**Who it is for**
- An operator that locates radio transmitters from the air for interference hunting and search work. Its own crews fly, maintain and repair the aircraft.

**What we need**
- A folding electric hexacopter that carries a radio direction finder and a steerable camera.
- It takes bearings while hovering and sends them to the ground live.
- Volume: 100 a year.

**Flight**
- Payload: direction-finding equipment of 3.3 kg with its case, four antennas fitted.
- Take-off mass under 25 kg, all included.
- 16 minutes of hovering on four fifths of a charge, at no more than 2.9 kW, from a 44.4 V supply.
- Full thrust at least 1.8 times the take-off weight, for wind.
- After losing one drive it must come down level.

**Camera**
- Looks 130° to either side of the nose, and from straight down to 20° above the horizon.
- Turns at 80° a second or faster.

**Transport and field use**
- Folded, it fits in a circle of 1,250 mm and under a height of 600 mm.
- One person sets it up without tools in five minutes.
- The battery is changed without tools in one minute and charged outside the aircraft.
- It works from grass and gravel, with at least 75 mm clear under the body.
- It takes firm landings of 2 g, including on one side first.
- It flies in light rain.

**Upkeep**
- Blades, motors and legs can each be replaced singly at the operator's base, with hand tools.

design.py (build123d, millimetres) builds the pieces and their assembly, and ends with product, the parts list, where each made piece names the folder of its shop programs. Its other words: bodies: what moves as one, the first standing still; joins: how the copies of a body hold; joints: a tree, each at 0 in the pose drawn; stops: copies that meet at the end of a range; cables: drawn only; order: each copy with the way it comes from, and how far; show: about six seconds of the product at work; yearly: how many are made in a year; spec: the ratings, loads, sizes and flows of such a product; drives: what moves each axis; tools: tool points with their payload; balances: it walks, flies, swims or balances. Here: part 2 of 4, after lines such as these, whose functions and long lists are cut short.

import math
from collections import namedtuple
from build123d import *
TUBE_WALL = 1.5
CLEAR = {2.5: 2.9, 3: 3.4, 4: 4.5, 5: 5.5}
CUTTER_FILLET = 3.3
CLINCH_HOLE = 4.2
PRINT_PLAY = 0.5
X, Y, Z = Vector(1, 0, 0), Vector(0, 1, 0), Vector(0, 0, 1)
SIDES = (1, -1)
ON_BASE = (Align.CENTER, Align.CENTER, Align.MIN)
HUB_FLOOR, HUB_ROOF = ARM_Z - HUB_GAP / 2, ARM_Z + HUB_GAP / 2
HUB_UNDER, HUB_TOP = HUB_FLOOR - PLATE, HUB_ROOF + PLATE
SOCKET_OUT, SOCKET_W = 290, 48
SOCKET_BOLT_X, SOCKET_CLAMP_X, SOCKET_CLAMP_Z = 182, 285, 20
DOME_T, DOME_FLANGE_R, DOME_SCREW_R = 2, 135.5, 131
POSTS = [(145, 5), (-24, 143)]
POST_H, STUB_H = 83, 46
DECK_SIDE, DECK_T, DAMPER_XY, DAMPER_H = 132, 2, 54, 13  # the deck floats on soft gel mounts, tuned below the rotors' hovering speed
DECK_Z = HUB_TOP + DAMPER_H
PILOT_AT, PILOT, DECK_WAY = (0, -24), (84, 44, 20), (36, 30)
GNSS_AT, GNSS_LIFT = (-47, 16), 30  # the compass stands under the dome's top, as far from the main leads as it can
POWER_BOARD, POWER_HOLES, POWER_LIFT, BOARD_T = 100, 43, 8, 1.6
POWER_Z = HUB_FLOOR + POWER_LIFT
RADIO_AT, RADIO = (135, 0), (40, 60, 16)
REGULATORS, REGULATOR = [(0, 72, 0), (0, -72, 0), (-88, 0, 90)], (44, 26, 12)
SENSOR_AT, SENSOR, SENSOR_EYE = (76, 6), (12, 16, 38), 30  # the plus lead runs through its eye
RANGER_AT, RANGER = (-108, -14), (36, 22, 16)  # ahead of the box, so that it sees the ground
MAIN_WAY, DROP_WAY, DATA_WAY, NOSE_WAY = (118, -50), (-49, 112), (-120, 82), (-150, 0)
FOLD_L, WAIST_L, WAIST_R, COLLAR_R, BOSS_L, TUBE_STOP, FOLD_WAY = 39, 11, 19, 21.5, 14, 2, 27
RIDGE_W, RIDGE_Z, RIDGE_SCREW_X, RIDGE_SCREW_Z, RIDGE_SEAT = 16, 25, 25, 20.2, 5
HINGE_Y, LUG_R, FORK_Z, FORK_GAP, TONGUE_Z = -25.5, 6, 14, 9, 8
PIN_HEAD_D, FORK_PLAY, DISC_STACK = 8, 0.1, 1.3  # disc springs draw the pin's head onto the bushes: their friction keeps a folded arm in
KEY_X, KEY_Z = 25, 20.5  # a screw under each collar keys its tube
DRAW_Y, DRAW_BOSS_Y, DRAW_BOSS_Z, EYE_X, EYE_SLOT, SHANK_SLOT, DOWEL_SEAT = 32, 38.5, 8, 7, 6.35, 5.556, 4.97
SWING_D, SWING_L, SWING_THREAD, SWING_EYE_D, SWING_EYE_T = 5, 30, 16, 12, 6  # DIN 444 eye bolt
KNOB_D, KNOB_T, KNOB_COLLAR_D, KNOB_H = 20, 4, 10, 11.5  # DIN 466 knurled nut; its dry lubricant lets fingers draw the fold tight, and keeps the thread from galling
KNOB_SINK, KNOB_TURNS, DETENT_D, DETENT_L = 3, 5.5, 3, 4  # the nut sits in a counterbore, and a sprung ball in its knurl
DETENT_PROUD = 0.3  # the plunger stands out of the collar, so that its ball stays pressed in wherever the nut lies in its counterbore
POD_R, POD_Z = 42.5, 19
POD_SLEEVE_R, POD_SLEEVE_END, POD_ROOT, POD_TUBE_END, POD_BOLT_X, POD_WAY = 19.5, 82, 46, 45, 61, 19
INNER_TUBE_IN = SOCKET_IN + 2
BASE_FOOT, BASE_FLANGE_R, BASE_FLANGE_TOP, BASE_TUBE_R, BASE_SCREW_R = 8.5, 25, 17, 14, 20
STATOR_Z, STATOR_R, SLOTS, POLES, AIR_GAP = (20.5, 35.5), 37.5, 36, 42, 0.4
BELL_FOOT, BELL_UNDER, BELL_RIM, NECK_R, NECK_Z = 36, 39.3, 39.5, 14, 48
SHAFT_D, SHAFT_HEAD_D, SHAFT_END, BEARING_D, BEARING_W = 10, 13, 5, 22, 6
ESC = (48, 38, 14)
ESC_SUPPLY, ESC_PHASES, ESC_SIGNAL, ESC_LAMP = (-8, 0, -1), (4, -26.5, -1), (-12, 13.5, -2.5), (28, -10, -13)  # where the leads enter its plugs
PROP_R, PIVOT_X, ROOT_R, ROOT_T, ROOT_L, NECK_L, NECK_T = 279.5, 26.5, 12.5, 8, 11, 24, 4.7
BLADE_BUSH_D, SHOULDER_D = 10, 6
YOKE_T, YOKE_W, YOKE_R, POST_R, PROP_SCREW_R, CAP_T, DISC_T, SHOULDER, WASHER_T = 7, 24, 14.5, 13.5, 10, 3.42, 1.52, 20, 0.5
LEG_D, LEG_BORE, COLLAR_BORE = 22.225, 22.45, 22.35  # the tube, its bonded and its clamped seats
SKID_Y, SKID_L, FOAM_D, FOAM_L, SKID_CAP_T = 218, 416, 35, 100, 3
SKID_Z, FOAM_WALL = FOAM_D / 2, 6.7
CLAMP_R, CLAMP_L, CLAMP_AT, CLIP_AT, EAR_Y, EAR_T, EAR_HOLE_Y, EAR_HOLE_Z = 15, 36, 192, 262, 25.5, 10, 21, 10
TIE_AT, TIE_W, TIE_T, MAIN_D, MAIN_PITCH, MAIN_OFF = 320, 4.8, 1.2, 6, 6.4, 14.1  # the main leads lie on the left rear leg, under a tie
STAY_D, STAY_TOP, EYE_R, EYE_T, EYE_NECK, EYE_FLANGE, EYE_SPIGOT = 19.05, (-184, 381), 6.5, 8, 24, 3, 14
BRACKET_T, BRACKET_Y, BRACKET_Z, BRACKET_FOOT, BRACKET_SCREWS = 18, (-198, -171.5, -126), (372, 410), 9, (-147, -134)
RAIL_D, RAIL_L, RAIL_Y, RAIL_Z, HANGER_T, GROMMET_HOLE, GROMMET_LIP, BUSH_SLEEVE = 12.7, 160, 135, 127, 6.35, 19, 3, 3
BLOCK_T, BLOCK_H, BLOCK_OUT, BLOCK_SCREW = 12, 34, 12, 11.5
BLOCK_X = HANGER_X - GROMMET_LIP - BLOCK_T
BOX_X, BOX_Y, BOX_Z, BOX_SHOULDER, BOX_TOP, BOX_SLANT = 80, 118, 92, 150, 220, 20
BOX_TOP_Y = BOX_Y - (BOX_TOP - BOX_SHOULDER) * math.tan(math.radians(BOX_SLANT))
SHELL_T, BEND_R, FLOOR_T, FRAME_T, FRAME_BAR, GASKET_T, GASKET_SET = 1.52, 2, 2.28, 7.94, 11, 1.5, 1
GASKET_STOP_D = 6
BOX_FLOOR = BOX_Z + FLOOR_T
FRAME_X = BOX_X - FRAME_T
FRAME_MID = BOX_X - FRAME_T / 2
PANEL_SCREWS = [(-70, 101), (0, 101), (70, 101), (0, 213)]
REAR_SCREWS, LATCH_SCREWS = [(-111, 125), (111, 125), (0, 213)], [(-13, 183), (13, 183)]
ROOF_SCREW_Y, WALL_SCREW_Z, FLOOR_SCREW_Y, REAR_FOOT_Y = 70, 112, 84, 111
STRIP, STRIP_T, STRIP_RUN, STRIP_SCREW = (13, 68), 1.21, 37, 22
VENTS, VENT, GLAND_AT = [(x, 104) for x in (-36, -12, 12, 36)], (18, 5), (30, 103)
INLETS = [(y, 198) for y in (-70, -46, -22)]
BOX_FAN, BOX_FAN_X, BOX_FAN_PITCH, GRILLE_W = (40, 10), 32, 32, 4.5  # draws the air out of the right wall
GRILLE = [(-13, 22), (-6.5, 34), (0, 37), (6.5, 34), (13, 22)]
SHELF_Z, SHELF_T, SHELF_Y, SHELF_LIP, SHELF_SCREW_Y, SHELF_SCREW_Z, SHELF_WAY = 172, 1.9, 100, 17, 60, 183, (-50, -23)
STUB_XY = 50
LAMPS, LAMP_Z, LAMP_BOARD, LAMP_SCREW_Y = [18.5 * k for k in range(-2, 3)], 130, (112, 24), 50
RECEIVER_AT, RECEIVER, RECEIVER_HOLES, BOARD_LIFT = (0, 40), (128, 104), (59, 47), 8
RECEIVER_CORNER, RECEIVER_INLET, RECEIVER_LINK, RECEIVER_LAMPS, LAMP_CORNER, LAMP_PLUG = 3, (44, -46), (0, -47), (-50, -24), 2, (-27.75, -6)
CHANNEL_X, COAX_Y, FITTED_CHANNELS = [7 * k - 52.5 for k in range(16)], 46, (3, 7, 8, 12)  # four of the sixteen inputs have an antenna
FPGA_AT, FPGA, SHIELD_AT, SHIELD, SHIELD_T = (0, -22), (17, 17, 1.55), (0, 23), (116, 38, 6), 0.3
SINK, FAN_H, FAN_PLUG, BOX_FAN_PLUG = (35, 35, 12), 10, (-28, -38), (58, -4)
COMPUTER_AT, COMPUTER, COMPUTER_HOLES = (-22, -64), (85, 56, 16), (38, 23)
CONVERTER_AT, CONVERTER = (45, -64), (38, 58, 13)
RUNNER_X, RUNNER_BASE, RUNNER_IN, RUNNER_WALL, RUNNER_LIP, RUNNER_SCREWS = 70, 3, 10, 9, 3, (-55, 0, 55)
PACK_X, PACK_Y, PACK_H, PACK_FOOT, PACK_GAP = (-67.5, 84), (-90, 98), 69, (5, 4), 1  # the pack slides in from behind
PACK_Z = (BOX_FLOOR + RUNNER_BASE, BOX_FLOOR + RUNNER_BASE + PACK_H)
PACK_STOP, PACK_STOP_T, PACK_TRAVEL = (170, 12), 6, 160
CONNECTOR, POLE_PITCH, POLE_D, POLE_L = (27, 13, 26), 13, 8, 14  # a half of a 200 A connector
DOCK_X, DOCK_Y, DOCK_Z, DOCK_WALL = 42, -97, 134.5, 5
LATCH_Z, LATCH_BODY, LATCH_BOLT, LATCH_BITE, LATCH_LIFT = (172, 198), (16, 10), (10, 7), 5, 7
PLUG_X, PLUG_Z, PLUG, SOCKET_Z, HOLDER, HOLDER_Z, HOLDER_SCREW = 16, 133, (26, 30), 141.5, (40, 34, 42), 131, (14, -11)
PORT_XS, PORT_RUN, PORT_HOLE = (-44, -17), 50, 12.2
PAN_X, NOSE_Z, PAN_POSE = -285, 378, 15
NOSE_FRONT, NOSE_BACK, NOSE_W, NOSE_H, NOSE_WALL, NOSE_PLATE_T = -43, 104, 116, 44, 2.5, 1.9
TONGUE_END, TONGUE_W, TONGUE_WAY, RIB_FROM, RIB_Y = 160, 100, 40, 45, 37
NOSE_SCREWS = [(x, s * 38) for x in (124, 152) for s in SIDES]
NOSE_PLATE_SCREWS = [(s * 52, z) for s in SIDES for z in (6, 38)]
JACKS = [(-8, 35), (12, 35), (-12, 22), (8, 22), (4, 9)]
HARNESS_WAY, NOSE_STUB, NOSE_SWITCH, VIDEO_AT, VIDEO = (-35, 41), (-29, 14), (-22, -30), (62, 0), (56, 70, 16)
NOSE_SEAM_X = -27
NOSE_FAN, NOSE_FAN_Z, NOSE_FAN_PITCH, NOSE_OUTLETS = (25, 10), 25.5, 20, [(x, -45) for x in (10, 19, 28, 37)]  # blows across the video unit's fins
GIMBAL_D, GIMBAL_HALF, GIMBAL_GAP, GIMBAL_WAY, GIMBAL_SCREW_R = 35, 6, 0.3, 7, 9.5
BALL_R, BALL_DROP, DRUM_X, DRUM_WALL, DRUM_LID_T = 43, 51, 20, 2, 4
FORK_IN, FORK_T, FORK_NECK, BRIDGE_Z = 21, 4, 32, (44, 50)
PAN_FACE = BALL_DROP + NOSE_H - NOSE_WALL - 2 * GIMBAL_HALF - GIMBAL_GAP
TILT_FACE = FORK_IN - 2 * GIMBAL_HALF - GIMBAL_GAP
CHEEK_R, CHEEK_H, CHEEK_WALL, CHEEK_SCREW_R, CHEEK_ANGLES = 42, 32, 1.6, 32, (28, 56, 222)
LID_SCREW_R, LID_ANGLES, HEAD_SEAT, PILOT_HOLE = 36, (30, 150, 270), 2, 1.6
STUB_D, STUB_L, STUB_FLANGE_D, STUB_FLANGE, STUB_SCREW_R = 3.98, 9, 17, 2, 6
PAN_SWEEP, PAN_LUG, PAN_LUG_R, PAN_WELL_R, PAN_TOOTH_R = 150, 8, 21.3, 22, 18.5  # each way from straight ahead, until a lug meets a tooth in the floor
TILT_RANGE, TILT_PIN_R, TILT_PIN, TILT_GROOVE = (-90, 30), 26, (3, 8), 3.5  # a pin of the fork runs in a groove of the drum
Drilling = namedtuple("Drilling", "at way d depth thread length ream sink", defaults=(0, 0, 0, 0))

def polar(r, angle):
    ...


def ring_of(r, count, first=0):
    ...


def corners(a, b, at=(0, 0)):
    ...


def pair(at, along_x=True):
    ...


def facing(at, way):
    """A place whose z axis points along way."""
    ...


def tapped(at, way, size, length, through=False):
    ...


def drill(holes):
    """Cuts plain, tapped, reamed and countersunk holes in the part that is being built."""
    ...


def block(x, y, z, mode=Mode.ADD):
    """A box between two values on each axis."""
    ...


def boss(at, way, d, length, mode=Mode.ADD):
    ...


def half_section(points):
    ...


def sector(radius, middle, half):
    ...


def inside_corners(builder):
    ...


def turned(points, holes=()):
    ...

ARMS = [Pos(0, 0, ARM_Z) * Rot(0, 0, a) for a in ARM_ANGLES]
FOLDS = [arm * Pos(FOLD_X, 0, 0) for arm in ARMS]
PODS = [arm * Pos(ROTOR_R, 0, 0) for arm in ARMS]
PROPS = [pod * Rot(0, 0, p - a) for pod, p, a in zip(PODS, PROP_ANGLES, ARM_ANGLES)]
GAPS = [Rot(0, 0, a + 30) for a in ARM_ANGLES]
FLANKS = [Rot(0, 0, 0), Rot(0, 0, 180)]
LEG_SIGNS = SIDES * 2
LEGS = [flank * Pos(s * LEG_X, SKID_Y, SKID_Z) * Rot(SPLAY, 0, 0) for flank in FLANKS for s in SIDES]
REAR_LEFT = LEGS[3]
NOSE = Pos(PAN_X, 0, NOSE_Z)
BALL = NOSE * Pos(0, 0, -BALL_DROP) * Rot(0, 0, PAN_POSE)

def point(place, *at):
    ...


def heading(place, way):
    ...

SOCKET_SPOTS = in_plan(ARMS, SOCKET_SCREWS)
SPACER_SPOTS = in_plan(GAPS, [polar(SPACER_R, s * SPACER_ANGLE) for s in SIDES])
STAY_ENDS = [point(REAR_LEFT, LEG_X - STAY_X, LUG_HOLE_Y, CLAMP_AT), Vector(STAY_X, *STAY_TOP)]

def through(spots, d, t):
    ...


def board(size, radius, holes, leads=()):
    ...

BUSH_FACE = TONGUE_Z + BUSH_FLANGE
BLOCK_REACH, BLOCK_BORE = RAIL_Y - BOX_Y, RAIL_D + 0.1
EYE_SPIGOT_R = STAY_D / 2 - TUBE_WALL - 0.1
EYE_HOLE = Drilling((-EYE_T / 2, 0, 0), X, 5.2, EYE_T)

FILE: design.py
def make_stay_eye():
    with BuildPart() as eye:
        Sphere(EYE_R)
        revolve(half_section([(0, 0), (EYE_R, 0), (EYE_R, EYE_NECK - EYE_FLANGE), (STAY_D / 2, EYE_NECK - EYE_FLANGE), (STAY_D / 2, EYE_NECK), (EYE_SPIGOT_R, EYE_NECK),
                              (EYE_SPIGOT_R, EYE_NECK + EYE_SPIGOT), (0, EYE_NECK + EYE_SPIGOT)]), Axis.Z)
        for s in SIDES:
            block((s * EYE_T / 2, s * STAY_D), (-STAY_D, STAY_D), (-EYE_R, EYE_NECK - EYE_FLANGE), Mode.SUBTRACT)
        drill([EYE_HOLE])
    return eye.part


BRACKET_HOLES = [tapped((y, HUB_UNDER, BRACKET_T / 2), -Y, 4, BRACKET_FOOT, True) for y in BRACKET_SCREWS]
BRACKET_PIVOT = tapped((*STAY_TOP, BRACKET_T), -Z, 5, 11)


def make_stay_bracket():
    (out, wall, toe), (low, high), foot = BRACKET_Y, BRACKET_Z, HUB_UNDER - BRACKET_FOOT
    with BuildPart() as bracket:
        with BuildSketch() as outline:
            Polygon((out, low), (wall, low), (wall + 12, foot), (toe, foot), (toe, HUB_UNDER), (wall, HUB_UNDER), (wall, high), (out, high), align=None)
            fillet(outline.vertices().group_by(Axis.X)[0], 5)
            fillet(outline.vertices().sort_by_distance((wall + 12, foot))[0], 8)
            fillet(outline.vertices().sort_by_distance((wall, HUB_UNDER))[0], CUTTER_FILLET)
        extrude(amount=BRACKET_T)
        drill(BRACKET_HOLES + [BRACKET_PIVOT])
    return bracket.part


# ---- Receiver box: frames, gaskets and panels are drawn flat, with the box's y and z as their x and y
def box_section(inset, foot):
    slant = math.radians(BOX_SLANT)
    shoulder, top = (BOX_Y - inset, BOX_SHOULDER - inset * math.tan(slant / 2)), (BOX_TOP_Y - inset * math.tan(math.pi / 4 - slant / 2), BOX_TOP - inset)
    with BuildSketch() as section:
        right = [(BOX_Y - inset, foot), shoulder, top]
        Polygon(*right, *((-y, z) for y, z in right[::-1]), align=None)
        fillet([v for v in section.vertices() if v.Y > foot + 1], max(BEND_R + SHELL_T - inset, BEND_R))
    return section.sketch


def on_slant(x, run, side=1):
    """A place on a slanted wall, so far up from its shoulder; z points out."""
    return FLANKS[side < 0] * Pos(side * x, BOX_Y, BOX_SHOULDER) * Rot(BOX_SLANT, 0, 0) * Pos(0, 0, run) * Rot(-90, 0, 0)


PORTS = DATA_PORT, POWER_PORT = [on_slant(x, PORT_RUN) for x in PORT_XS]
FAN_PORT = on_slant(BOX_FAN_X, PORT_RUN)
BOX_FAN_SPOTS = corners(BOX_FAN_PITCH / 2, BOX_FAN_PITCH / 2)
STRIP_RUNS = [STRIP_RUN + s * STRIP_SCREW for s in SIDES]
SLANT_HOLES = ([(x, PORT_RUN, 1, PORT_HOLE) for x in PORT_XS] + [(BOX_FAN_X + x, PORT_RUN + run, 1, CLEAR[3]) for x, run in BOX_FAN_SPOTS]
               + [(-FRAME_MID, run, s, CLEAR[3]) for run in STRIP_RUNS for s in SIDES])
WALL_VENTS = {1: VENTS, -1: VENTS[:-1]}
ROOF_HOLES = [(x, y, CLEAR[3]) for x, y in corners(FRAME_MID, ROOF_SCREW_Y)] + [(x, y, 8.2) for x, y in corners(STUB_XY, STUB_XY)]
BLOCK_SPOTS = corners(BLOCK_X + BLOCK_T / 2, BLOCK_SCREW, (0, RAIL_Z))
HOLDER_SPOTS = [(PLUG_X + s * HOLDER_SCREW[0], RAIL_Z + HOLDER_SCREW[1]) for s in SIDES]
WALL_HOLES = [(s * FRAME_MID, WALL_SCREW_Z, CLEAR[3]) for s in SIDES] + [(x, z, CLEAR[4]) for x, z in BLOCK_SPOTS]
LEAD_Z, LEAD_X, LEAD_SLOT = SOCKET_Z - 2, 5, (22.5, 11)
PLUG_HOLES = [(x, z, CLEAR[3]) for x, z in HOLDER_SPOTS] + [(*GLAND_AT, 8.2)]


def make_box_shell():
    with BuildPart() as shell:
        extrude(Plane.YZ * box_section(0, BOX_FLOOR), BOX_X, both=True)
        extrude(Plane.YZ * box_section(SHELL_T, BOX_Z), BOX_X, both=True, mode=Mode.SUBTRACT)
        for side, vents in WALL_VENTS.items():
            with BuildSketch(Plane.XZ):
                with Locations(*vents):
                    SlotOverall(*VENT)
            extrude(amount=-side * BOX_Y, mode=Mode.SUBTRACT)
        with BuildSketch(Plane(FAN_PORT)):
            for run, length in GRILLE:
                with Locations((0, run)):
                    SlotOverall(length, GRILLE_W)
        extrude(amount=-SHELL_T, mode=Mode.SUBTRACT)
        drill([Drilling((x, y, BOX_TOP), -Z, d, SHELL_T) for x, y, d in ROOF_HOLES])
        drill([Drilling((x, s * BOX_Y, z), -s * Y, d, SHELL_T) for s in SIDES for x, z, d in WALL_HOLES + (PLUG_HOLES if s < 0 else [])])
        with BuildSketch(Plane.XZ):
            with Locations((PLUG_X, LEAD_Z)):
                SlotOverall(*LEAD_SLOT)
        extrude(amount=BOX_Y, mode=Mode.SUBTRACT)
        drill([Drilling(on_slant(*at).position, heading(on_slant(*at), -Z), d, SHELL_T) for *at, d in SLANT_HOLES])
    return shell.part


def make_seam_strip():
    with BuildPart() as strip:
        with BuildSketch():
            RectangleRounded(*STRIP, 1.5)
        extrude(amount=STRIP_T)
        drill(through([(0, s * STRIP_SCREW) for s in SIDES], CLEAR[3], STRIP_T))
    return strip.part


def frame_holes(panel_screws):
    return ([tapped((y, z, FRAME_T), -Z, 3, FRAME_T, True) for y, z in panel_screws]
            + [Drilling((s * SHELF_SCREW_Y, SHELF_SCREW_Z, FRAME_T), -Z, CLEAR[3], FRAME_T, sink=6.8) for s in SIDES]
            + [tapped((s * ROOF_SCREW_Y, BOX_TOP - SHELL_T, FRAME_T / 2), -Y, 3, FRAME_BAR, True) for s in SIDES]
            + [tapped((s * (BOX_Y - SHELL_T), WALL_SCREW_Z, FRAME_T / 2), -s * X, 3, FRAME_BAR, True) for s in SIDES])


def strip_thread(run, side):
    seat = on_slant(0, run, side)
    (_, y, z), (_, way_y, way_z) = point(seat, 0, 0, -SHELL_T), heading(seat, -Z)
    return tapped((y, z, FRAME_T / 2), Vector(way_y, way_z), 3, FRAME_BAR, True)


SILL, CROSS_BAR = BOX_FLOOR + FRAME_BAR + 2, 14
FRAME_HOLES = (frame_holes(PANEL_SCREWS) + [tapped((s * FLOOR_SCREW_Y, BOX_FLOOR, FRAME_T / 2), Y, 4, SILL - BOX_FLOOR, True) for s in SIDES]
               + [strip_thread(run, s) for run in STRIP_RUNS for s in SIDES])
REAR_FRAME_HOLES = frame_holes(REAR_SCREWS + LATCH_SCREWS)
REAR_FOOT_HOLES = [tapped((s * REAR_FOOT_Y, BOX_FLOOR, FRAME_T / 2), Y, 4, 11) for s in SIDES]


def frame_outline(inset, foot, sill):
    with BuildSketch() as outline:
        add(box_section(inset, foot))
        add(box_section(SHELL_T + FRAME_BAR, sill), mode=Mode.SUBTRACT)
        with Locations((0, SHELF_SCREW_Z)):
            Rectangle(2 * SHELF_Y, CROSS_BAR)
        fillet(inside_corners(outline), 4)
    return outline.sketch


def make_box_frame():
    with BuildPart() as frame:
        extrude(frame_outline(SHELL_T, BOX_FLOOR, SILL), FRAME_T)
        drill(FRAME_HOLES)
    return frame.part


def make_rear_frame():  # open below, where the pack passes
    with BuildPart() as frame:
        extrude(frame_outline(SHELL_T, BOX_FLOOR, BOX_Z), FRAME_T)
        drill(REAR_FRAME_HOLES + REAR_FOOT_HOLES)
    return frame.part


def make_box_gasket():  # closed-cell foam, squeezed by a third down to its stops: it keeps rain off the boards, but the box is vented, not sealed
    with BuildPart() as gasket:
        extrude(box_section(0, BOX_Z), GASKET_T)
        extrude(box_section(SHELL_T + FRAME_BAR, SILL), GASKET_T, mode=Mode.SUBTRACT)
        drill(through(PANEL_SCREWS, GASKET_STOP_D, GASKET_T))
    return gasket.part


def make_rear_gasket():
    with BuildPart() as gasket:
        extrude(frame_outline(0, BOX_Z, BOX_Z - 1), GASKET_T)
        drill(through(REAR_SCREWS + LATCH_SCREWS, GASKET_STOP_D, GASKET_T))
    return gasket.part


def make_front_panel():
    with BuildPart() as panel:
        extrude(box_section(0, BOX_Z), SHELL_T)
        drill(through(PANEL_SCREWS, CLEAR[3], SHELL_T) + through([(y, LAMP_Z) for y in LAMPS], 5.2, SHELL_T))
    return panel.part


# The pack's feet and the ear that carries its plug, each as its spans in y and z
PACK_FEET = ((PACK_Y[0] - PACK_FOOT[0], PACK_Y[1] + PACK_FOOT[0]), (PACK_Z[0], PACK_Z[0] + PACK_FOOT[1]))
PACK_EAR = ((DOCK_Y - CONNECTOR[1] / 2, PACK_Y[0]), (DOCK_Z - CONNECTOR[0] / 2, DOCK_Z + CONNECTOR[0] / 2))


def make_rear_panel():  # its opening follows the pack, which so goes in one way only
    with BuildPart() as panel:
        extrude(box_section(0, BOX_Z), SHELL_T)
        for (left, right), (low, high) in ((PACK_Y, (BOX_Z, PACK_Z[1])), (PACK_FEET[0], (BOX_Z, PACK_FEET[1][1])), PACK_EAR):
            block((left - PACK_GAP, right + PACK_GAP), (low - PACK_GAP, high + PACK_GAP), (0, SHELL_T), Mode.SUBTRACT)
        with BuildSketch():
            with Locations(*INLETS):
                SlotOverall(*VENT)
        extrude(amount=SHELL_T, mode=Mode.SUBTRACT)
        drill(through(REAR_SCREWS + LATCH_SCREWS, CLEAR[3], SHELL_T))
    return panel.part


RUNNER_OUT = PACK_FOOT[0] + PRINT_PLAY + RUNNER_WALL
RUNNER_SPOTS = {s: [(x, PACK_Y[s > 0] + s * (RUNNER_OUT - RUNNER_WALL / 2)) for x in RUNNER_SCREWS] for s in SIDES}
FLOOR_SPOTS = [(x, s * y) for x, y in ((FRAME_MID, REAR_FOOT_Y), (-FRAME_MID, FLOOR_SCREW_Y)) for s in SIDES]


def make_box_floor():
    with BuildPart() as floor:
        with BuildSketch():
            RectangleRounded(2 * BOX_X, 2 * BOX_Y, 1)
        extrude(amount=FLOOR_T)
        drill(through(FLOOR_SPOTS, CLEAR[4], FLOOR_T) + through(RUNNER_SPOTS[1] + RUNNER_SPOTS[-1], CLEAR[3], FLOOR_T))
    return floor.part


def runner(side):
    """A channel for one of the pack's feet, flared at its mouth. It stands on z = 0."""
    def across_pack(*outward):
        return tuple(PACK_Y[side > 0] + side * u for u in outward)

    wall, roof, mouth, flare = PACK_FOOT[0] + PRINT_PLAY, RUNNER_BASE + PACK_FOOT[1] + PRINT_PLAY, RUNNER_X - 8, 2
    with BuildPart() as part:
        block((-RUNNER_X, RUNNER_X), across_pack(-RUNNER_IN, RUNNER_OUT), (0, RUNNER_BASE))
        block((-RUNNER_X, RUNNER_X), across_pack(PRINT_PLAY, RUNNER_OUT), (RUNNER_BASE, roof + RUNNER_LIP))
        block((-RUNNER_X, RUNNER_X), across_pack(0, wall), (RUNNER_BASE, roof), Mode.SUBTRACT)
        for x, grow in ((mouth, 0), (RUNNER_X, flare)):
            with BuildSketch(Plane.YZ.offset(x)):
                inner, outer = across_pack(-RUNNER_IN, wall + grow)
                with Locations(((inner + outer) / 2, (RUNNER_BASE + roof - grow / 2) / 2)):
                    Rectangle(abs(outer - inner), roof - RUNNER_BASE + 1.5 * grow)
        loft(mode=Mode.SUBTRACT)
        drill([Drilling((x, y, 0), Z, 4, 8) for x, y in RUNNER_SPOTS[side]])
    return part.part


def make_pack_runner():
    return runner(1)


DOCK_BACK, DOCK_SPOTS = DOCK_Y - CONNECTOR[1] / 2, [(DOCK_X + CONNECTOR[2] / 2 + s * 7, DOCK_Z) for s in SIDES]


def make_dock_runner():
    along, foot, top = (DOCK_X, DOCK_X + CONNECTOR[2]), PACK_Y[0] - RUNNER_OUT, RUNNER_BASE + PACK_FOOT[1] + PRINT_PLAY + RUNNER_LIP
    seat, head = (z - BOX_FLOOR for z in PACK_EAR[1])
    with BuildPart() as part:
        add(runner(-1))
        block(along, (DOCK_BACK - DOCK_WALL, foot), (0, top))
        block(along, (DOCK_BACK - DOCK_WALL, DOCK_Y), (top, seat))
        block(along, (DOCK_BACK - DOCK_WALL, DOCK_BACK), (seat, head))
        drill([Drilling((x, DOCK_BACK, z - BOX_FLOOR), -Y, CLEAR[3], DOCK_WALL) for x, z in DOCK_SPOTS])
    return part.part


def make_pack_stop():  # foam, squeezed by a quarter: it presses the pack against its latch and keeps knocks off the plug
    with BuildPart() as pad:
        with BuildSketch():
            RectangleRounded(*PACK_STOP, 2)
        extrude(amount=PACK_STOP_T)
    return pad.part


RECEIVER_SPOTS, COMPUTER_SPOTS = corners(*RECEIVER_HOLES, RECEIVER_AT), corners(*COMPUTER_HOLES, COMPUTER_AT)
SHELF_HOLES = through(RECEIVER_SPOTS + COMPUTER_SPOTS, CLINCH_HOLE, SHELF_T) + through(pair(CONVERTER_AT, False), CLEAR[3], SHELF_T) + through([SHELF_WAY], 16, SHELF_T)
LIP_HOLES = [Drilling((x, y, SHELF_SCREW_Z - SHELF_Z), X * -math.copysign(1, x), CLINCH_HOLE, SHELF_T) for x, y in corners(FRAME_X, SHELF_SCREW_Y)]


def make_box_shelf():
    with BuildPart() as shelf:
        for inset, mode in ((0, Mode.ADD), (SHELF_T, Mode.SUBTRACT)):
            with BuildSketch(Plane.XZ) as section:
                with Locations((0, inset)):
                    Rectangle(2 * (FRAME_X - inset), SHELF_LIP, align=(Align.CENTER, Align.MIN))
                fillet(section.vertices().group_by(Axis.Y)[0], BEND_R + SHELF_T - inset)
            extrude(amount=SHELF_Y, both=True, mode=mode)
        drill(SHELF_HOLES + LIP_HOLES)
    return shelf.part


def make_receiver_board():  # sixteen mixers on one oscillator and four converters of four channels on one clock
    return board(RECEIVER, RECEIVER_CORNER, corners(*RECEIVER_HOLES))


def make_lamp_board():
    return board(LAMP_BOARD, LAMP_CORNER, [(s * LAMP_SCREW_Y, 0) for s in SIDES])


def make_plug_holder():
    """Counts from the box's wall on the rail's height; y points out."""
    wide, deep, high = HOLDER
    with BuildPart() as holder:
        with BuildSketch(Plane.XZ):
            with Locations((0, HOLDER_Z - RAIL_Z)):
                RectangleRounded(wide, high, 4)
        extrude(amount=-deep)
        with BuildSketch(Plane.XZ):  # lines the slot in the wall
            with Locations((0, LEAD_Z - RAIL_Z)):
                SlotOverall(LEAD_SLOT[0] - 0.6, LEAD_SLOT[1] - 0.6)
        extrude(amount=SHELL_T + 0.5)
        with Locations((0, deep, SOCKET_Z - RAIL_Z)):
            Box(CONNECTOR[0] + PRINT_PLAY, 2 * CONNECTOR[2], CONNECTOR[1] + PRINT_PLAY, mode=Mode.SUBTRACT)
        drill([Drilling((-wide / 2, BLOCK_REACH, 0), X, RAIL_D + 0.6, wide)] + [Drilling((s * LEAD_X, deep, LEAD_Z - RAIL_Z), -Y, 7.5, deep + 3) for s in SIDES])
        drill([Drilling((x - PLUG_X, 0, z - RAIL_Z), Y, 4, 8) for x, z in HOLDER_SPOTS])
    return holder.part


# ---- Nose and camera
JACK_HOLES = [Drilling((x, -NOSE_W / 2, z), Y, 6.35 + PRINT_PLAY, NOSE_WALL) for x, z in JACKS]  # SMA bulkhead jacks, 1/4-36
GIMBAL_SPOTS = ring_of(GIMBAL_SCREW_R, 4, 45)
NOSE_FAN_AT = facing((VIDEO_AT[0], NOSE_W / 2, NOSE_FAN_Z), Y)

NOSE_FAN_SPOTS = corners(NOSE_FAN_PITCH / 2, NOSE_FAN_PITCH / 2)


def make_nose():
    inner, tongue_h = NOSE_W / 2 - NOSE_WALL, HUB_UNDER - NOSE_Z
    with BuildPart() as nose:
        with BuildSketch(Plane.YZ.offset(NOSE_FRONT)):
            with Locations((0, NOSE_H / 2)):
                RectangleRounded(NOSE_W, NOSE_H, 3)
        extrude(amount=NOSE_BACK - NOSE_FRONT)
        block((NOSE_BACK, TONGUE_END), (-TONGUE_W / 2, TONGUE_W / 2), (0, tongue_h))
        block((NOSE_FRONT, NOSE_BACK - NOSE_WALL), (-inner, inner), (NOSE_WALL, NOSE_H - NOSE_WALL), Mode.SUBTRACT)
        block((NOSE_BACK - 5, TONGUE_END - NOSE_WALL), (-TONGUE_WAY / 2, TONGUE_WAY / 2), (NOSE_WALL, tongue_h), Mode.SUBTRACT)
        for s in SIDES:
            block((RIB_FROM, NOSE_BACK), (s * RIB_Y, s * inner), (NOSE_WALL, tongue_h))
        for y, z in NOSE_PLATE_SCREWS:
            boss((NOSE_FRONT, y, z), X, 9, 12)
        drill([Drilling((x, y, tongue_h), -Z, 5, 8.5) for x, y in NOSE_SCREWS] + [Drilling((NOSE_FRONT, y, z), X, 4, 8) for y, z in NOSE_PLATE_SCREWS])
        drill(through(pair(VIDEO_AT, False), CLEAR[3], NOSE_WALL))
        with BuildSketch():
            Circle(PAN_WELL_R)
            add(sector(PAN_WELL_R + 1, 0, 180 - PAN_SWEEP - PAN_LUG), mode=Mode.SUBTRACT)
            Circle(PAN_TOOTH_R)
            with Locations(*NOSE_OUTLETS):
                SlotOverall(16, 5.5, rotation=90)
        extrude(amount=NOSE_WALL, mode=Mode.SUBTRACT)
        with BuildSketch(Plane(NOSE_FAN_AT)):
            Circle(NOSE_FAN[0] / 2 - 1.5)
            with GridLocations(1, 7, 1, 2):
                Rectangle(NOSE_FAN[0], 1.5, mode=Mode.SUBTRACT)
            with Locations(*NOSE_FAN_SPOTS):
                Circle(CLEAR[2.5] / 2)
        extrude(amount=-NOSE_WALL, mode=Mode.SUBTRACT)
        for s in SIDES:
            block((NOSE_SEAM_X - 0.5, NOSE_SEAM_X + 0.5), (s * (NOSE_W / 2 - 0.6), s * NOSE_W / 2), (0, NOSE_H), Mode.SUBTRACT)
        drill([Drilling((x, y, NOSE_H), -Z, d, NOSE_WALL) for (x, y), d in [(NOSE_STUB, 8 + PRINT_PLAY), (NOSE_SWITCH, 6 + PRINT_PLAY), ((0, 0), GIMBAL_WAY), (HARNESS_WAY, GIMBAL_WAY)] + [(p, CLEAR[2.5]) for p in GIMBAL_SPOTS]])
        drill(JACK_HOLES)
    return nose.part


def make_nose_plate():
    with BuildPart() as plate:
        with BuildSketch():
            with Locations((0, NOSE_H / 2)):
                RectangleRounded(NOSE_W, NOSE_H, 3)
        extrude(amount=NOSE_PLATE_T)
        drill(through(NOSE_PLATE_SCREWS, CLEAR[3], NOSE_PLATE_T))
    return plate.part


CHEEKS = [Rot(0, 0, 180 * k) * facing((FORK_IN + FORK_T, 0, 0), X) for k in range(2)]
CHEEK_SPOTS = [polar(CHEEK_SCREW_R, a) for a in CHEEK_ANGLES]
STUB_SPOTS = ring_of(STUB_SCREW_R, 2)


def make_camera_fork():
    low, high = BRIDGE_Z
    out = FORK_IN + FORK_T
    with BuildPart() as fork:
        for start in (FORK_IN, -out):
            with BuildSketch(Plane.YZ.offset(start)):
                Circle(CHEEK_R)
                with Locations((0, high / 2)):
                    Rectangle(FORK_NECK, high)
            extrude(amount=FORK_T)
        block((-out, out), (-FORK_NECK / 2, FORK_NECK / 2), BRIDGE_Z)
        boss((0, 0, high), Z, FORK_NECK - 1, PAN_FACE - high)
        extrude(Plane.XY.offset(low) * sector(PAN_LUG_R, -90, PAN_LUG), BALL_DROP + NOSE_WALL - low)
        boss((0, 0, low), Z, FORK_NECK - 6, PAN_FACE - 3 - low, Mode.SUBTRACT)
        block((0, out), (-3, 3), (low + 2, high + 2), Mode.SUBTRACT)  # cable groove
        block((FORK_IN + 1.4, out), (-3, 3), (CHEEK_R - 10, high), Mode.SUBTRACT)
        drill([Drilling((x, y, PAN_FACE), -Z, d, 3) for (x, y), d in [((0, 0), GIMBAL_WAY)] + [(p, CLEAR[2.5]) for p in GIMBAL_SPOTS]])
        drill([Drilling((out, y, z), -X, d, FORK_T) for (y, z), d in [((0, 0), GIMBAL_WAY)] + [(p, CLEAR[2.5]) for p in GIMBAL_SPOTS]])
        drill([Drilling((out, 0, -TILT_PIN_R), -X, TILT_PIN[0] + 0.2, FORK_T)])
        drill([Drilling((-out, 0, 0), X, 4 + PRINT_PLAY, FORK_T)] + [Drilling(point(CHEEKS[1], x, y, 0), X, PILOT_HOLE, FORK_T) for x, y in STUB_SPOTS])
        drill([Drilling(point(cheek, x, y, 0), heading(cheek, -Z), PILOT_HOLE, FORK_T) for cheek in CHEEKS for x, y in CHEEK_SPOTS])
    return fork.part


STUB_LINE = [(STUB_D / 2 - 0.3, -STUB_L), (STUB_D / 2, 0.3 - STUB_L), (STUB_D / 2, 0), (STUB_FLANGE_D / 2, 0), (STUB_FLANGE_D / 2, STUB_FLANGE)]
STUB_HOLES = through(STUB_SPOTS, 2.4, STUB_FLANGE)


def make_idler_stub():
    return turned([(0, -STUB_L), *STUB_LINE, (0, STUB_FLANGE)], STUB_HOLES)


def make_camera_cheek():
    with BuildPart() as cheek:
        for inset, mode in ((0, Mode.ADD), (CHEEK_WALL, Mode.SUBTRACT)):
            with BuildSketch(Plane.XZ):
                Ellipse(CHEEK_R - inset, CHEEK_H - inset)
                Rectangle(CHEEK_R, CHEEK_H, align=Align.MIN, mode=Mode.INTERSECT)
            revolve(axis=Axis.Z, mode=mode)
        with BuildSketch():
            with Locations(*CHEEK_SPOTS):
                Circle(4)
        extrude(amount=CHEEK_H)
        with BuildSketch(Plane.XZ):
            Rectangle(CHEEK_R + 1, CHEEK_H + 1, align=Align.MIN)
            Ellipse(CHEEK_R - 0.3, CHEEK_H - 0.3, mode=Mode.SUBTRACT)
        revolve(axis=Axis.Z, mode=Mode.SUBTRACT)
        drill([Drilling((x, y, z), Z, d, CHEEK_H) for x, y in CHEEK_SPOTS for z, d in ((0, 2 + PRINT_PLAY), (HEAD_SEAT, 5.4))] + [Drilling((0, 0, 0), Z, 5, CHEEK_H)])
    return cheek.part


LID_SPOTS = [polar(LID_SCREW_R, a + 90) for a in LID_ANGLES]
LENS_SEAT, GLASS_SEAT, LENS_D, GLASS_D = 36, 40.2, 14, 20


def make_camera_drum():
    recess, inner, lid = GIMBAL_D / 2 + 1.5, BALL_R - DRUM_WALL, DRUM_LID_T - DRUM_X
    play = math.degrees(PRINT_PLAY / 2 / TILT_PIN_R)
    with BuildPart() as drum:
        with BuildSketch():
            Polygon((TILT_FACE, GIMBAL_WAY / 2), (TILT_FACE, recess), (DRUM_X, recess), (DRUM_X, BALL_R), (-DRUM_X, BALL_R), (-DRUM_X, inner), (DRUM_X - DRUM_WALL, inner),
                    (DRUM_X - DRUM_WALL, recess + DRUM_WALL), (TILT_FACE - 3, recess + DRUM_WALL), (TILT_FACE - 3, GIMBAL_WAY / 2), align=None)
        revolve(axis=Axis.X)
        with BuildSketch(Plane.YZ.offset(lid)):
            for y, z in LID_SPOTS:
                SlotCenterPoint(Vector(y, z) * 1.035, (y, z), 7)
            Circle(BALL_R - 0.5, mode=Mode.INTERSECT)
        extrude(amount=DRUM_X - 1 - lid)
        for wall, mode in ((DRUM_WALL, Mode.ADD), (0, Mode.SUBTRACT)):
            with BuildSketch(Plane.YZ.offset(DRUM_X)):
                SlotArc(Edge.make_circle(TILT_PIN_R, start_angle=270 + TILT_RANGE[0] + play, end_angle=270 + TILT_RANGE[1] - play), TILT_PIN[0] + PRINT_PLAY + 2 * wall)
            extrude(amount=-TILT_GROOVE - wall, mode=mode)
        boss((0, -LENS_SEAT, 0), -Y, GLASS_D + 4, GLASS_SEAT + 0.8 - LENS_SEAT)
        drill([Drilling((0, -LENS_SEAT, 0), -Y, LENS_D + PRINT_PLAY, 8), Drilling((0, -GLASS_SEAT, 0), -Y, GLASS_D + PRINT_PLAY, 8)])
        drill([Drilling((TILT_FACE, y, z), -X, CLEAR[2.5], 3) for y, z in GIMBAL_SPOTS] + [Drilling((lid, y, z), X, PILOT_HOLE, 7) for y, z in LID_SPOTS])
    return drum.part


LID_R, LID_BOSS_R, LID_H = BALL_R - DRUM_WALL - 0.2, 7.5, DRUM_LID_T + 2
IDLER_SEAT = Drilling((0, 0, 0), Z, 9.02, 4)
LID_HOLES = [Drilling((0, 0, 0), Z, 7.4, LID_H)] + [Drilling((x, y, 0), Z, 2.5, DRUM_LID_T) for x, y in LID_SPOTS]
LID_SINKS = [Drilling((x, y, 0), Z, 4.8, DRUM_LID_T - HEAD_SEAT) for x, y in LID_SPOTS]


def make_camera_lid():
    with BuildPart() as lid:
        Cylinder(LID_R, DRUM_LID_T, align=ON_BASE)
        Cylinder(LID_BOSS_R, LID_H, align=ON_BASE)
        drill([IDLER_SEAT, *LID_HOLES, *LID_SINKS])
    return lid.part


# ---- Bought parts
def screw(kind, size, length):
    head_d, head_h, key = {"cap": {2.5: (4.5, 2.5, 2), 3: (5.5, 3, 2.5), 4: (7, 4, 3)}, "button": {2.5: (4.7, 1.4, 1.5), 3: (5.7, 1.65, 2), 4: (7.6, 2.2, 2.5), 5: (9.5, 2.75, 3)},
                           "sunk": {3: (6.72, 1.86, 2)}, "pan": {2: (3.8, 1.66, 1.3)}, "set": {4: (4, 0, 2)}}[kind][size]
    r, h = head_d / 2, head_h
    head = {"cap": [(size / 2, 0), (r, 0), (r, 0.9 * h), (0.9 * r, h), (0, h)], "sunk": [(size / 2, -h), (r, 0), (0, 0)], "set": [(r, 0), (0, 0)]}.get(
        kind, [(size / 2, 0), (r, 0), (r, 0.15 * h), (0.9 * r, 0.4 * h), (0.41 * r, h), (0, h)])
    with BuildPart() as part:
        revolve(half_section([(0, -length), (0.39 * size, -length), (size / 2, 0.12 * size - length), *head]), Axis.Z)
        with BuildSketch(Plane.XY.offset(head[-1][1])):
            RegularPolygon(key / 2, 6, major_radius=False)
        extrude(amount=-0.45 * size, mode=Mode.SUBTRACT)
    return part.part


def nut(size, flats, high, collar=0):
    with BuildPart() as part:
        with BuildSketch():
            RegularPolygon(flats / 2, 6, major_radius=False)
        extrude(amount=high)
        if collar:
            boss((0, 0, high), Z, 0.9 * flats, collar)
        boss((0, 0, 0), Z, size, high + collar, Mode.SUBTRACT)
    return part.part


def clinch_nut():
    return turned([(1.5, -0.9), (CLINCH_HOLE / 2, -0.9), (CLINCH_HOLE / 2, 0), (3.15, 0), (3.15, 1.5), (1.5, 1.5)])


def ring(bore, d, high, start=0):
    return turned([(bore / 2, start), (d / 2, start), (d / 2, start + high), (bore / 2, start + high)])


def dowel(d, length):
    return turned([(0, 0), (0.4 * d, 0), (d / 2, 0.1 * d), (d / 2, length - 0.1 * d), (0.4 * d, length), (0, length)])


def e_clip(groove, d, thick):
    with BuildPart() as clip:
        with BuildSketch():
            Circle(d / 2)
            Circle(groove / 2, mode=Mode.SUBTRACT)
            with Locations((d / 2, 0)):
                Rectangle(d, 0.85 * groove, mode=Mode.SUBTRACT)
        extrude(amount=thick)
    return clip.part


def module(size, spots=(), fins=0, radius=3):
    """A cased unit on z = 0, with M3 threads in its underside."""
    with BuildPart() as unit:
        with BuildSketch():
            RectangleRounded(*size[:2], radius)
        extrude(amount=size[2])
        if fins:
            with Locations((0, 0, size[2])), GridLocations(size[0] / (fins + 1), 1, fins, 1):
                Box(size[0] / (fins + 1) / 2, size[1], 0.7 * size[2], mode=Mode.SUBTRACT)
        drill([Drilling((x, y, 0), Z, 3, 7) for x, y in spots])
    return unit.part


def make_gnss_receiver():
    return turned([(0, 0), (24, 0), (24, 11), (21, 15), (12, 17), (0, 17)], [Drilling((x, y, 0), Z, 3, 7) for x, y in pair((0, 0))])


def make_rangefinder():
    with BuildPart() as unit:
        add(module(RANGER, pair((0, 0))))
        drill([Drilling((s * 7, 0, RANGER[2]), -Z, 11, 1.5) for s in SIDES])
    return unit.part


def make_cooler():
    """A finned heat sink with its fan on top. It stirs the air in the box, whose walls stand in the rotors' wash."""
    with BuildPart() as cooler:
        add(module(SINK, fins=8, radius=0.5))
        with BuildSketch(Plane.XY.offset(SINK[2])):
            RectangleRounded(*SINK[:2], 2)
            Circle(SINK[0] / 2 - 1, mode=Mode.SUBTRACT)
            Circle(7)
            with PolarLocations(SINK[0] / 4, 7):
                Rectangle(SINK[0] / 2 - 1, 1)
        extrude(amount=FAN_H)
    return cooler.part


def make_fan(size, spots, thread):
    side, high = size
    with BuildPart() as fan:
        with BuildSketch():
            RectangleRounded(side, side, 2)
            Circle(side / 2 - 1, mode=Mode.SUBTRACT)
            Circle(side / 5)
            with PolarLocations(side / 4, 7):
                Rectangle(side / 2 - 1, 1)
        extrude(amount=high)
        drill([Drilling((x, y, 0), Z, thread, high) for x, y in spots])
    return fan.part


def make_speed_controller():
    """With its four keyed plugs in. It counts from the arm's axis."""
    with BuildPart() as unit:
        with Locations((0, 0, -POD_Z)):
            add(module(ESC, pair((0, 0))))
        for (x, y, z), way, long, wide, high in ((ESC_SUPPLY, 1, 26, 16, 8), (ESC_PHASES, -1, 20, 15, 15), (ESC_SIGNAL, 1, 9, 7, 5), (ESC_LAMP, -1, 4, 6, 4)):
            for start, end, inset in ((0, 0.4, 0.5), (0.4, 1, 0)):
                block((x + way * start * long, x + way * end * long), (y - wide / 2 + inset, y + wide / 2 - inset), (z - high / 2 + inset, z + high / 2 - inset))
    return unit.part


def make_current_sensor():
    with BuildPart() as sensor:
        add(module(SENSOR, radius=1))
        drill([Drilling((-SENSOR[0] / 2, 0, SENSOR_EYE), X, MAIN_D + 2, SENSOR[0])])
    return sensor.part


def make_battery():
    (front, back), middle, dock_face = PACK_X, sum(PACK_Y) / 2, DOCK_X + CONNECTOR[2]
    with BuildPart() as pack:
        block(PACK_X, PACK_Y, PACK_Z)
        chamfer(pack.faces().sort_by(Axis.X)[0].edges().group_by(Axis.Z)[-1], 3)
        block(PACK_X, *PACK_FEET)
        chamfer(pack.edges().filter_by(Axis.Z).group_by(Axis.X)[0].group_by(Axis.Z)[0], 4)
        block((dock_face + PACK_GAP, back), *PACK_EAR)
        for s in SIDES:
            boss((dock_face + PACK_GAP, DOCK_Y, DOCK_Z + s * POLE_PITCH / 2), -X, POLE_D, POLE_L)
        with BuildSketch(Plane.XY.offset(sum(PACK_Z) / 2)):  # the handle
            with Locations((back, middle)):
                RectangleRounded(70, 110, 14)
                RectangleRounded(54, 94, 6, mode=Mode.SUBTRACT)
        extrude(amount=7, both=True)
    return pack.part


def connector_half(threads=()):
    """Its mouth lies on z = 0, and its poles along x."""
    with BuildPart() as half:
        with BuildSketch():
            RectangleRounded(*CONNECTOR[:2], 1)
        extrude(amount=-CONNECTOR[2])
        drill([Drilling((s * POLE_PITCH / 2, 0, 0), -Z, POLE_D, POLE_L + 1) for s in SIDES] + list(threads))
    return half.part


DOCK_THREADS = [Drilling((0, CONNECTOR[1] / 2, x - DOCK_X - CONNECTOR[2]), -Y, 3, 6) for x, _ in DOCK_SPOTS]
LATCH_FLANGE, LATCH_FLOOR, LATCH_STEM, LATCH_STEM_Z = 2, PACK_X[1] - BOX_X - GASKET_SET - SHELL_T, 4, 178


def make_pack_latch():
    """A slam latch's housing, drawn flat on the panel."""
    (wide, high), (bolt_w, bolt_t), (low, top) = LATCH_BODY, LATCH_BOLT, LATCH_Z
    with BuildPart() as housing:
        with BuildSketch():
            with Locations((0, (low + top) / 2)):
                RectangleRounded(2 * LATCH_SCREWS[1][0] + 10, top - low, 2)
        extrude(amount=LATCH_FLANGE)
        block((-wide / 2, wide / 2), LATCH_Z, (0, high))
        block((-bolt_w / 2 - 0.1, bolt_w / 2 + 0.1), (low, top - 1.5), (LATCH_FLOOR - 0.1, LATCH_FLOOR + bolt_t + 0.1), Mode.SUBTRACT)
        block((-LATCH_STEM / 2 - 0.1, LATCH_STEM / 2 + 0.1), (LATCH_STEM_Z, LATCH_STEM_Z + LATCH_STEM + LATCH_LIFT), (LATCH_FLOOR, high), Mode.SUBTRACT)
        drill(through(LATCH_SCREWS, CLEAR[3], LATCH_FLANGE))
    return housing.part


def make_latch_bolt():
    (wide, thick), tip, high = LATCH_BOLT, PACK_Z[1] - LATCH_BITE, LATCH_BODY[1]
    with BuildPart() as bolt:
        block((-wide / 2, wide / 2), (tip, LATCH_Z[1] - LATCH_LIFT - 3), (LATCH_FLOOR, LATCH_FLOOR + thick))
        chamfer(bolt.edges().filter_by(Axis.X).group_by(Axis.Y)[0].sort_by(Axis.Z)[-1], thick - 1)
        block((-LATCH_STEM / 2, LATCH_STEM / 2), (LATCH_STEM_Z, LATCH_STEM_Z + LATCH_STEM), (LATCH_FLOOR + thick, high + 0.3))
        block((-wide / 2, wide / 2), (LATCH_STEM_Z, LATCH_STEM_Z + LATCH_STEM), (high + 0.3, high + 9))
    return bolt.part


def make_gland():
    return turned([(1.25, -7), (4, -7), (4, 0), (6, 0), (6, 3), (5, 3), (5, 9), (3, 11), (1.25, 11)])


def make_swing_bolt():
    with BuildPart() as bolt:
        Cylinder(SWING_EYE_D / 2, SWING_EYE_T)
        boss((0, 0, 0), X, SWING_D, SWING_L)
        Cylinder(SWING_D / 2 + 0.02, SWING_EYE_T, mode=Mode.SUBTRACT)
    return bolt.part


def make_draw_nut():
    rim, neck = KNOB_D / 2, KNOB_H - KNOB_T
    return turned([(SWING_D / 2, 0), (KNOB_COLLAR_D / 2, 0), (KNOB_COLLAR_D / 2, neck), (rim - 0.5, neck), (rim, neck + 0.5), (rim, KNOB_H - 0.5), (rim - 0.5, KNOB_H), (SWING_D / 2, KNOB_H)])


def make_nut_detent():
    with BuildPart() as plunger:
        boss((0, 0, DETENT_PROUD), -Z, DETENT_D, DETENT_L)
        with Locations((0, 0, DRAW_Y - KNOB_D / 2 - COLLAR_R - 1.2)):
            Sphere(1.2)
    return plunger.part


def make_skid_cap():
    plug, rim = LEG_D / 2 - TUBE_WALL, FOAM_D / 2 - 0.5
    return turned([(2, -14), (plug - 1, -14), (plug, -12), (plug, 0), (rim, 0), (rim, SKID_CAP_T), (2, SKID_CAP_T)])


def make_gnss_pillar():
    with BuildPart() as pillar:
        with BuildSketch():
            RegularPolygon(2.75, 6, major_radius=False)
        extrude(amount=GNSS_LIFT)
        boss((0, 0, GNSS_LIFT), Z, 3, 6)
        boss((0, 0, 0), Z, 3, 7, Mode.SUBTRACT)
    return pillar.part


def make_lead_tie():
    with BuildPart() as tie:
        for grow, mode in ((TIE_T, Mode.ADD), (0, Mode.SUBTRACT)):
            reach, lead = LEG_D / 2 + grow, MAIN_D / 2 + grow
            with BuildSketch():
                Circle(reach)
                with Locations((0, -MAIN_OFF)):
                    SlotCenterToCenter(MAIN_PITCH, 2 * lead)
                (ax, ay), (bx, by) = polar(reach, -22), polar(lead, -22)
                Polygon((ax, ay), (-ax, ay), (-bx - MAIN_PITCH / 2, by - MAIN_OFF), (bx + MAIN_PITCH / 2, by - MAIN_OFF), align=None)
            extrude(amount=TIE_W / 2, both=True, mode=mode)
    return tie.part


def make_computer():
    with BuildPart() as unit:
        add(board(COMPUTER[:2], 3, corners(*COMPUTER_HOLES)))
        block((-30, -10), (8, 26), (BOARD_T, COMPUTER[2]))
        with Locations((8, -2, BOARD_T)):
            add(make_cooler())
    return unit.part


def make_shield_can():
    with BuildPart() as can:
        Box(*SHIELD, align=ON_BASE)
        Box(SHIELD[0] - 2 * SHIELD_T, SHIELD[1] - 2 * SHIELD_T, SHIELD[2] - SHIELD_T, align=ON_BASE, mode=Mode.SUBTRACT)
        with Locations(*((x, SHIELD[1] / 2) for x in CHANNEL_X)):  # a notch over each input's track
            Box(2, 2, 1, align=ON_BASE, mode=Mode.SUBTRACT)
    return can.part


def make_post_antenna():
    return turned([(0, -11), (4, -11), (4, 0), (7, 0), (7, 5), (5.5, 8), (5.5, POST_H - 14), (7.5, POST_H - 11), (7.5, POST_H - 3), (4.5, POST_H), (0, POST_H)])


def make_stub_antenna():
    return turned([(0, -9), (4, -9), (4, 0), (13, 0), (13, 3.5), (7.5, 4), (3.8, 11), (3.3, STUB_H - 1.5), (2, STUB_H), (0, STUB_H)])


def make_nose_antenna():
    return turned([(0, -9), (4, -9), (4, 0), (6, 0), (6, 3), (3.5, 5), (3.5, 14), (1.5, 19), (0, 19)])


def make_panel_socket():  # M12, with its plug in
    return turned([(0, -12), (6, -12), (6, 0), (8.5, 0), (8.5, 4), (7.5, 4), (7.5, 17), (6, 18), (5.5, 28), (4, 32), (0, 32)])


def make_coaxial_jack():
    with BuildPart() as jack:
        with Locations((0, 0, -2)):
            add(nut(1.3, 8, 2))
        boss((0, 0, -7), Z, 4, 7)
        boss((0, 0, 0), Z, 6.35, 12)
        boss((0, 0, 10), Z, 4.6, 2, Mode.SUBTRACT)
    return jack.part


def make_arming_switch():
    with BuildPart() as switch:
        block((-6.5, 6.5), (-4, 4), (-10, 0))
        block((-5, 5), (-0.4, 0.4), (-14, -10))
        boss((0, 0, 0), Z, 6, 8)
        boss((0, 0, 8), Z, 3, 10)
    return switch.part


def make_lamp():
    with BuildPart() as lamp:
        revolve(half_section([(0, 0), (2.9, 0), (2.9, 1), (2.5, 1), (2.5, 6.1), (2.1, 7.4), (1.2, 8.3), (0, 8.6)]), Axis.Z)
    return lamp.part


def make_navigation_light():
    return turned([(0, -5), (6, -5), (6, 0), (13, 0), (13, 2), (11, 3.2), (0, 4)])


def make_cable_bush():
    return turned([(POD_WAY / 2 - 1, -1.5), (POD_WAY / 2 + 2, -1.5), (POD_WAY / 2 + 2, 0), (POD_WAY / 2, 0), (POD_WAY / 2, 7), (POD_WAY / 2 - 1, 7)])


def grommet(bore, hole, wall, rim=2.5):
    lip = hole / 2 + rim
    return turned([(bore / 2, -GROMMET_LIP), (lip, -GROMMET_LIP), (lip, 0), (hole / 2, 0), (hole / 2, wall), (lip, wall), (lip, wall + GROMMET_LIP), (bore / 2, wall + GROMMET_LIP)])


def make_rail_bush():
    bore, lip = RAIL_D / 2 - 0.15, GROMMET_HOLE / 2 + 2.5
    return turned([(bore, -BUSH_SLEEVE), (GROMMET_HOLE / 2, -BUSH_SLEEVE), (GROMMET_HOLE / 2, 0), (lip, 0), (lip, GROMMET_LIP), (bore, GROMMET_LIP)])


def make_blade_bolt():
    with BuildPart() as bolt:
        revolve(half_section([(0, -SHOULDER - 6), (2.5, -SHOULDER - 6), (2.5, -SHOULDER), (SHOULDER_D / 2 - 0.01, -SHOULDER), (SHOULDER_D / 2 - 0.01, 0), (5, 0), (5, 2), (4.5, 2.5), (0, 2.5)]), Axis.Z)
        with BuildSketch(Plane.XY.offset(2.5)):
            RegularPolygon(1.5, 6, major_radius=False)
        extrude(amount=-2.5, mode=Mode.SUBTRACT)
    return bolt.part


def make_gimbal_half():
    return turned([(GIMBAL_WAY / 2, 0), (GIMBAL_D / 2, 0), (GIMBAL_D / 2, GIMBAL_HALF), (GIMBAL_WAY / 2, GIMBAL_HALF)], [Drilling((x, y, 0), Z, 2.5, 5.2) for x, y in GIMBAL_SPOTS])


def make_camera():
    with BuildPart() as camera:
        block((-10, 10), (-10, 10), (-9, 0))
        boss((0, 0, 0), Z, LENS_D, 4)
    return camera.part


def make_main_plug():
    with BuildPart() as plug:
        add(module((*PLUG, 17), radius=2))
        for s in SIDES:
            boss((s * 6, -4, 17), Z, 9, 4)
            boss((s * POLE_PITCH / 2, PLUG_Z - SOCKET_Z, 0), -Z, POLE_D, POLE_L)
    return plug.part


# ---- Where each copy stands. A fastener's z axis points the way it comes from.
def each(places, *locals_):
    return [place * local for place in places for local in locals_]


def up(spots, z):
    return [Pos(x, y, z) for x, y in spots]


def down(spots, z):
    return [facing((x, y, z), -Z) for x, y in spots]


def across(x):
    return Location(Plane.YZ.offset(x))


HUB = [Location()]
ENDS = [flank * across(0) for flank in FLANKS]
BLADES = each(PROPS, *(flank * Pos(PIVOT_X, 0, 0) for flank in FLANKS))
COLLARS = [leg * Pos(0, 0, CLAMP_AT) * Rot(0, 90 - 90 * s, 0) for leg, s in zip(LEGS, LEG_SIGNS)] + [REAR_LEFT * Pos(0, 0, CLIP_AT)]
HANGERS = [leg * across(-s * (EAR_T + HANGER_T) / 2 - HANGER_T / 2) for leg, s in zip(LEGS, LEG_SIGNS)]
BLOCKS = each(FLANKS, *(Pos(s * (BLOCK_X + BLOCK_T / 2) - BLOCK_T / 2, RAIL_Y, RAIL_Z) * across(0) for s in SIDES))
SKID_ENDS = each(FLANKS, *(facing((s * SKID_L / 2, SKID_Y, SKID_Z), s * X) for s in SIDES))
HOLDER_AT = Pos(PLUG_X, -BOX_Y, RAIL_Z) * Rot(0, 0, 180)
PLUG_AT = HOLDER_AT * facing((0, HOLDER[1], PLUG_Z - RAIL_Z), Y)
NOSE_FACE = NOSE * across(NOSE_FRONT - NOSE_PLATE_T)
LID = BALL * facing((-DRUM_X, 0, 0), X)
PANEL_X = BOX_X + GASKET_SET
FRONT_INSIDE = facing((-PANEL_X - SHELL_T, 0, LAMP_Z), X)
LAMP_LIFT = SHELL_T + 5
BOARDS_Z = SHELF_Z + BOARD_LIFT
RECEIVER_TOP = Pos(*RECEIVER_AT, BOARDS_Z + BOARD_T)
PANEL_SPOTS = [REAR_SCREWS + LATCH_SCREWS, PANEL_SCREWS]
STRIPS = [on_slant(-FRAME_MID, STRIP_RUN, s) for s in SIDES]
GLAND = facing((GLAND_AT[0], -BOX_Y, GLAND_AT[1]), -Y)
STAY_WAY = (STAY_ENDS[1] - STAY_ENDS[0]).normalized()
GIMBAL_FACES = [NOSE * facing((0, 0, NOSE_H - NOSE_WALL), -Z), BALL * Pos(0, 0, PAN_FACE), BALL * facing((FORK_IN, 0, 0), -X), BALL * facing((TILT_FACE, 0, 0), X)]
BEARING_SEATS = [Pos(0, 0, STATOR_Z[1] - BEARING_W), facing((0, 0, BASE_FOOT + BEARING_W), -Z)]
WASHER_Z = NECK_Z + YOKE_T

AT = {
    "Lower plate": [Pos(0, 0, HUB_UNDER)],
    "Upper plate": [Pos(0, 0, HUB_ROOF)],
    "Arm socket": ARMS,
    "Lower socket screw": down(SOCKET_SPOTS, HUB_UNDER),
    "Upper socket screw": up(SOCKET_SPOTS, HUB_TOP),
    "Socket clamp screw": each(ARMS, *(facing((SOCKET_CLAMP_X, -SOCKET_W / 2, s * SOCKET_CLAMP_Z), -Y) for s in SIDES)),
    "Socket bolt": each(ARMS, facing((SOCKET_BOLT_X, -SOCKET_W / 2, 0), -Y)),
    "Socket nut": each(ARMS, facing((SOCKET_BOLT_X, SOCKET_W / 2, 0), Y)),
    "Side cover": each(GAPS, Pos(0, 0, HUB_FLOOR)),
    "Hub spacer": up(SPACER_SPOTS, HUB_FLOOR),
    "Lower spacer screw": down(SPACER_SPOTS, HUB_UNDER),
    "Upper spacer screw": up(SPACER_SPOTS, HUB_TOP),
    "Dome": [Pos(0, 0, HUB_TOP)],

    "Dome screw": up(ring_of(DOME_SCREW_R, 6), HUB_TOP + DOME_T),
    "Dome nut": down(ring_of(DOME_SCREW_R, 6), HUB_ROOF),
    "Post antenna": up(POSTS, HUB_TOP),
    "Post nut": down(POSTS, HUB_ROOF),
    "Damper": up(corners(DAMPER_XY, DAMPER_XY), HUB_TOP),
    "Damper screw": down(corners(DAMPER_XY, DAMPER_XY), HUB_ROOF),
    "Avionics deck": [Pos(0, 0, DECK_Z)],
    "Deck screw": up(corners(DAMPER_XY, DAMPER_XY), DECK_Z + DECK_T),
    "Flight controller": up([PILOT_AT], DECK_Z + DECK_T),
    "GNSS pillar": up(pair(GNSS_AT), DECK_Z + DECK_T),
    "GNSS receiver": up([GNSS_AT], DECK_Z + DECK_T + GNSS_LIFT),
    "Avionics screw": down(pair(PILOT_AT) + pair(GNSS_AT), DECK_Z),
    "Power board": [Pos(0, 0, POWER_Z)],
    "Board pillar": up(corners(POWER_HOLES, POWER_HOLES), HUB_FLOOR),
    "Pillar screw": down(corners(POWER_HOLES, POWER_HOLES), HUB_UNDER),
    "Power board screw": up(corners(POWER_HOLES, POWER_HOLES), POWER_Z + BOARD_T),
    "Avionics regulator": [Pos(x, y, HUB_FLOOR) * Rot(0, 0, a) for x, y, a in REGULATORS[:2]],
    "Radio regulator": [Pos(x, y, HUB_FLOOR) * Rot(0, 0, a) for x, y, a in REGULATORS[2:]],
    "Current sensor": up([SENSOR_AT], HUB_FLOOR),
    "Data radio": up([RADIO_AT], HUB_FLOOR),
    "Rangefinder": [Pos(*RANGER_AT, HUB_UNDER) * Rot(180, 0, 90)],
    "Module screw": down(pair(RADIO_AT, False), HUB_UNDER) + up(pair(RANGER_AT, False), HUB_FLOOR),
    "Lead grommet": up([MAIN_WAY, DROP_WAY, NOSE_WAY], HUB_UNDER),
    "Data socket": down([DATA_WAY], HUB_UNDER) + [DATA_PORT],
    "Power socket": [POWER_PORT],
    "Panel socket nut": up([DATA_WAY], HUB_FLOOR) + each(PORTS, facing((0, 0, -SHELL_T), -Z)),

    "Inner tube": each(ARMS, facing((INNER_TUBE_IN, 0, 0), X)),
    "Outer tube": each(FOLDS, facing((TUBE_STOP, 0, 0), X)),
    "Inner fold": FOLDS,
    "Outer fold": FOLDS,
    "Inner clamp screw": each(FOLDS, facing((-RIDGE_SCREW_X, RIDGE_SEAT, RIDGE_SCREW_Z), Y)),
    "Outer clamp screw": each(FOLDS, facing((RIDGE_SCREW_X, RIDGE_SEAT, RIDGE_SCREW_Z), Y)),
    "Hinge bush": each(FOLDS, *(facing((0, HINGE_Y, s * TONGUE_Z), s * Z) for s in SIDES)),
    "Inner key screw": each(FOLDS, *down([(-KEY_X, 0)], -KEY_Z)),
    "Outer key screw": each(FOLDS, *down([(KEY_X, 0)], -KEY_Z)),
    "Socket guide": each(ARMS, facing((SOCKET_BOLT_X, 0, 0), X)),
    "Mount guide": each(PODS, facing((-POD_BOLT_X, 0, 0), X) * Rot(0, 0, 90)),
    "Hinge pin": each(FOLDS, Pos(0, HINGE_Y, BUSH_FACE)),
    "Hinge spring": each(FOLDS, *down([(0, HINGE_Y)], -FORK_Z)),
    "Hinge screw": each(FOLDS, *down([(0, HINGE_Y)], -FORK_Z - DISC_STACK)),
    "Swing bolt": each(FOLDS, Pos(-EYE_X, DRAW_Y, 0)),
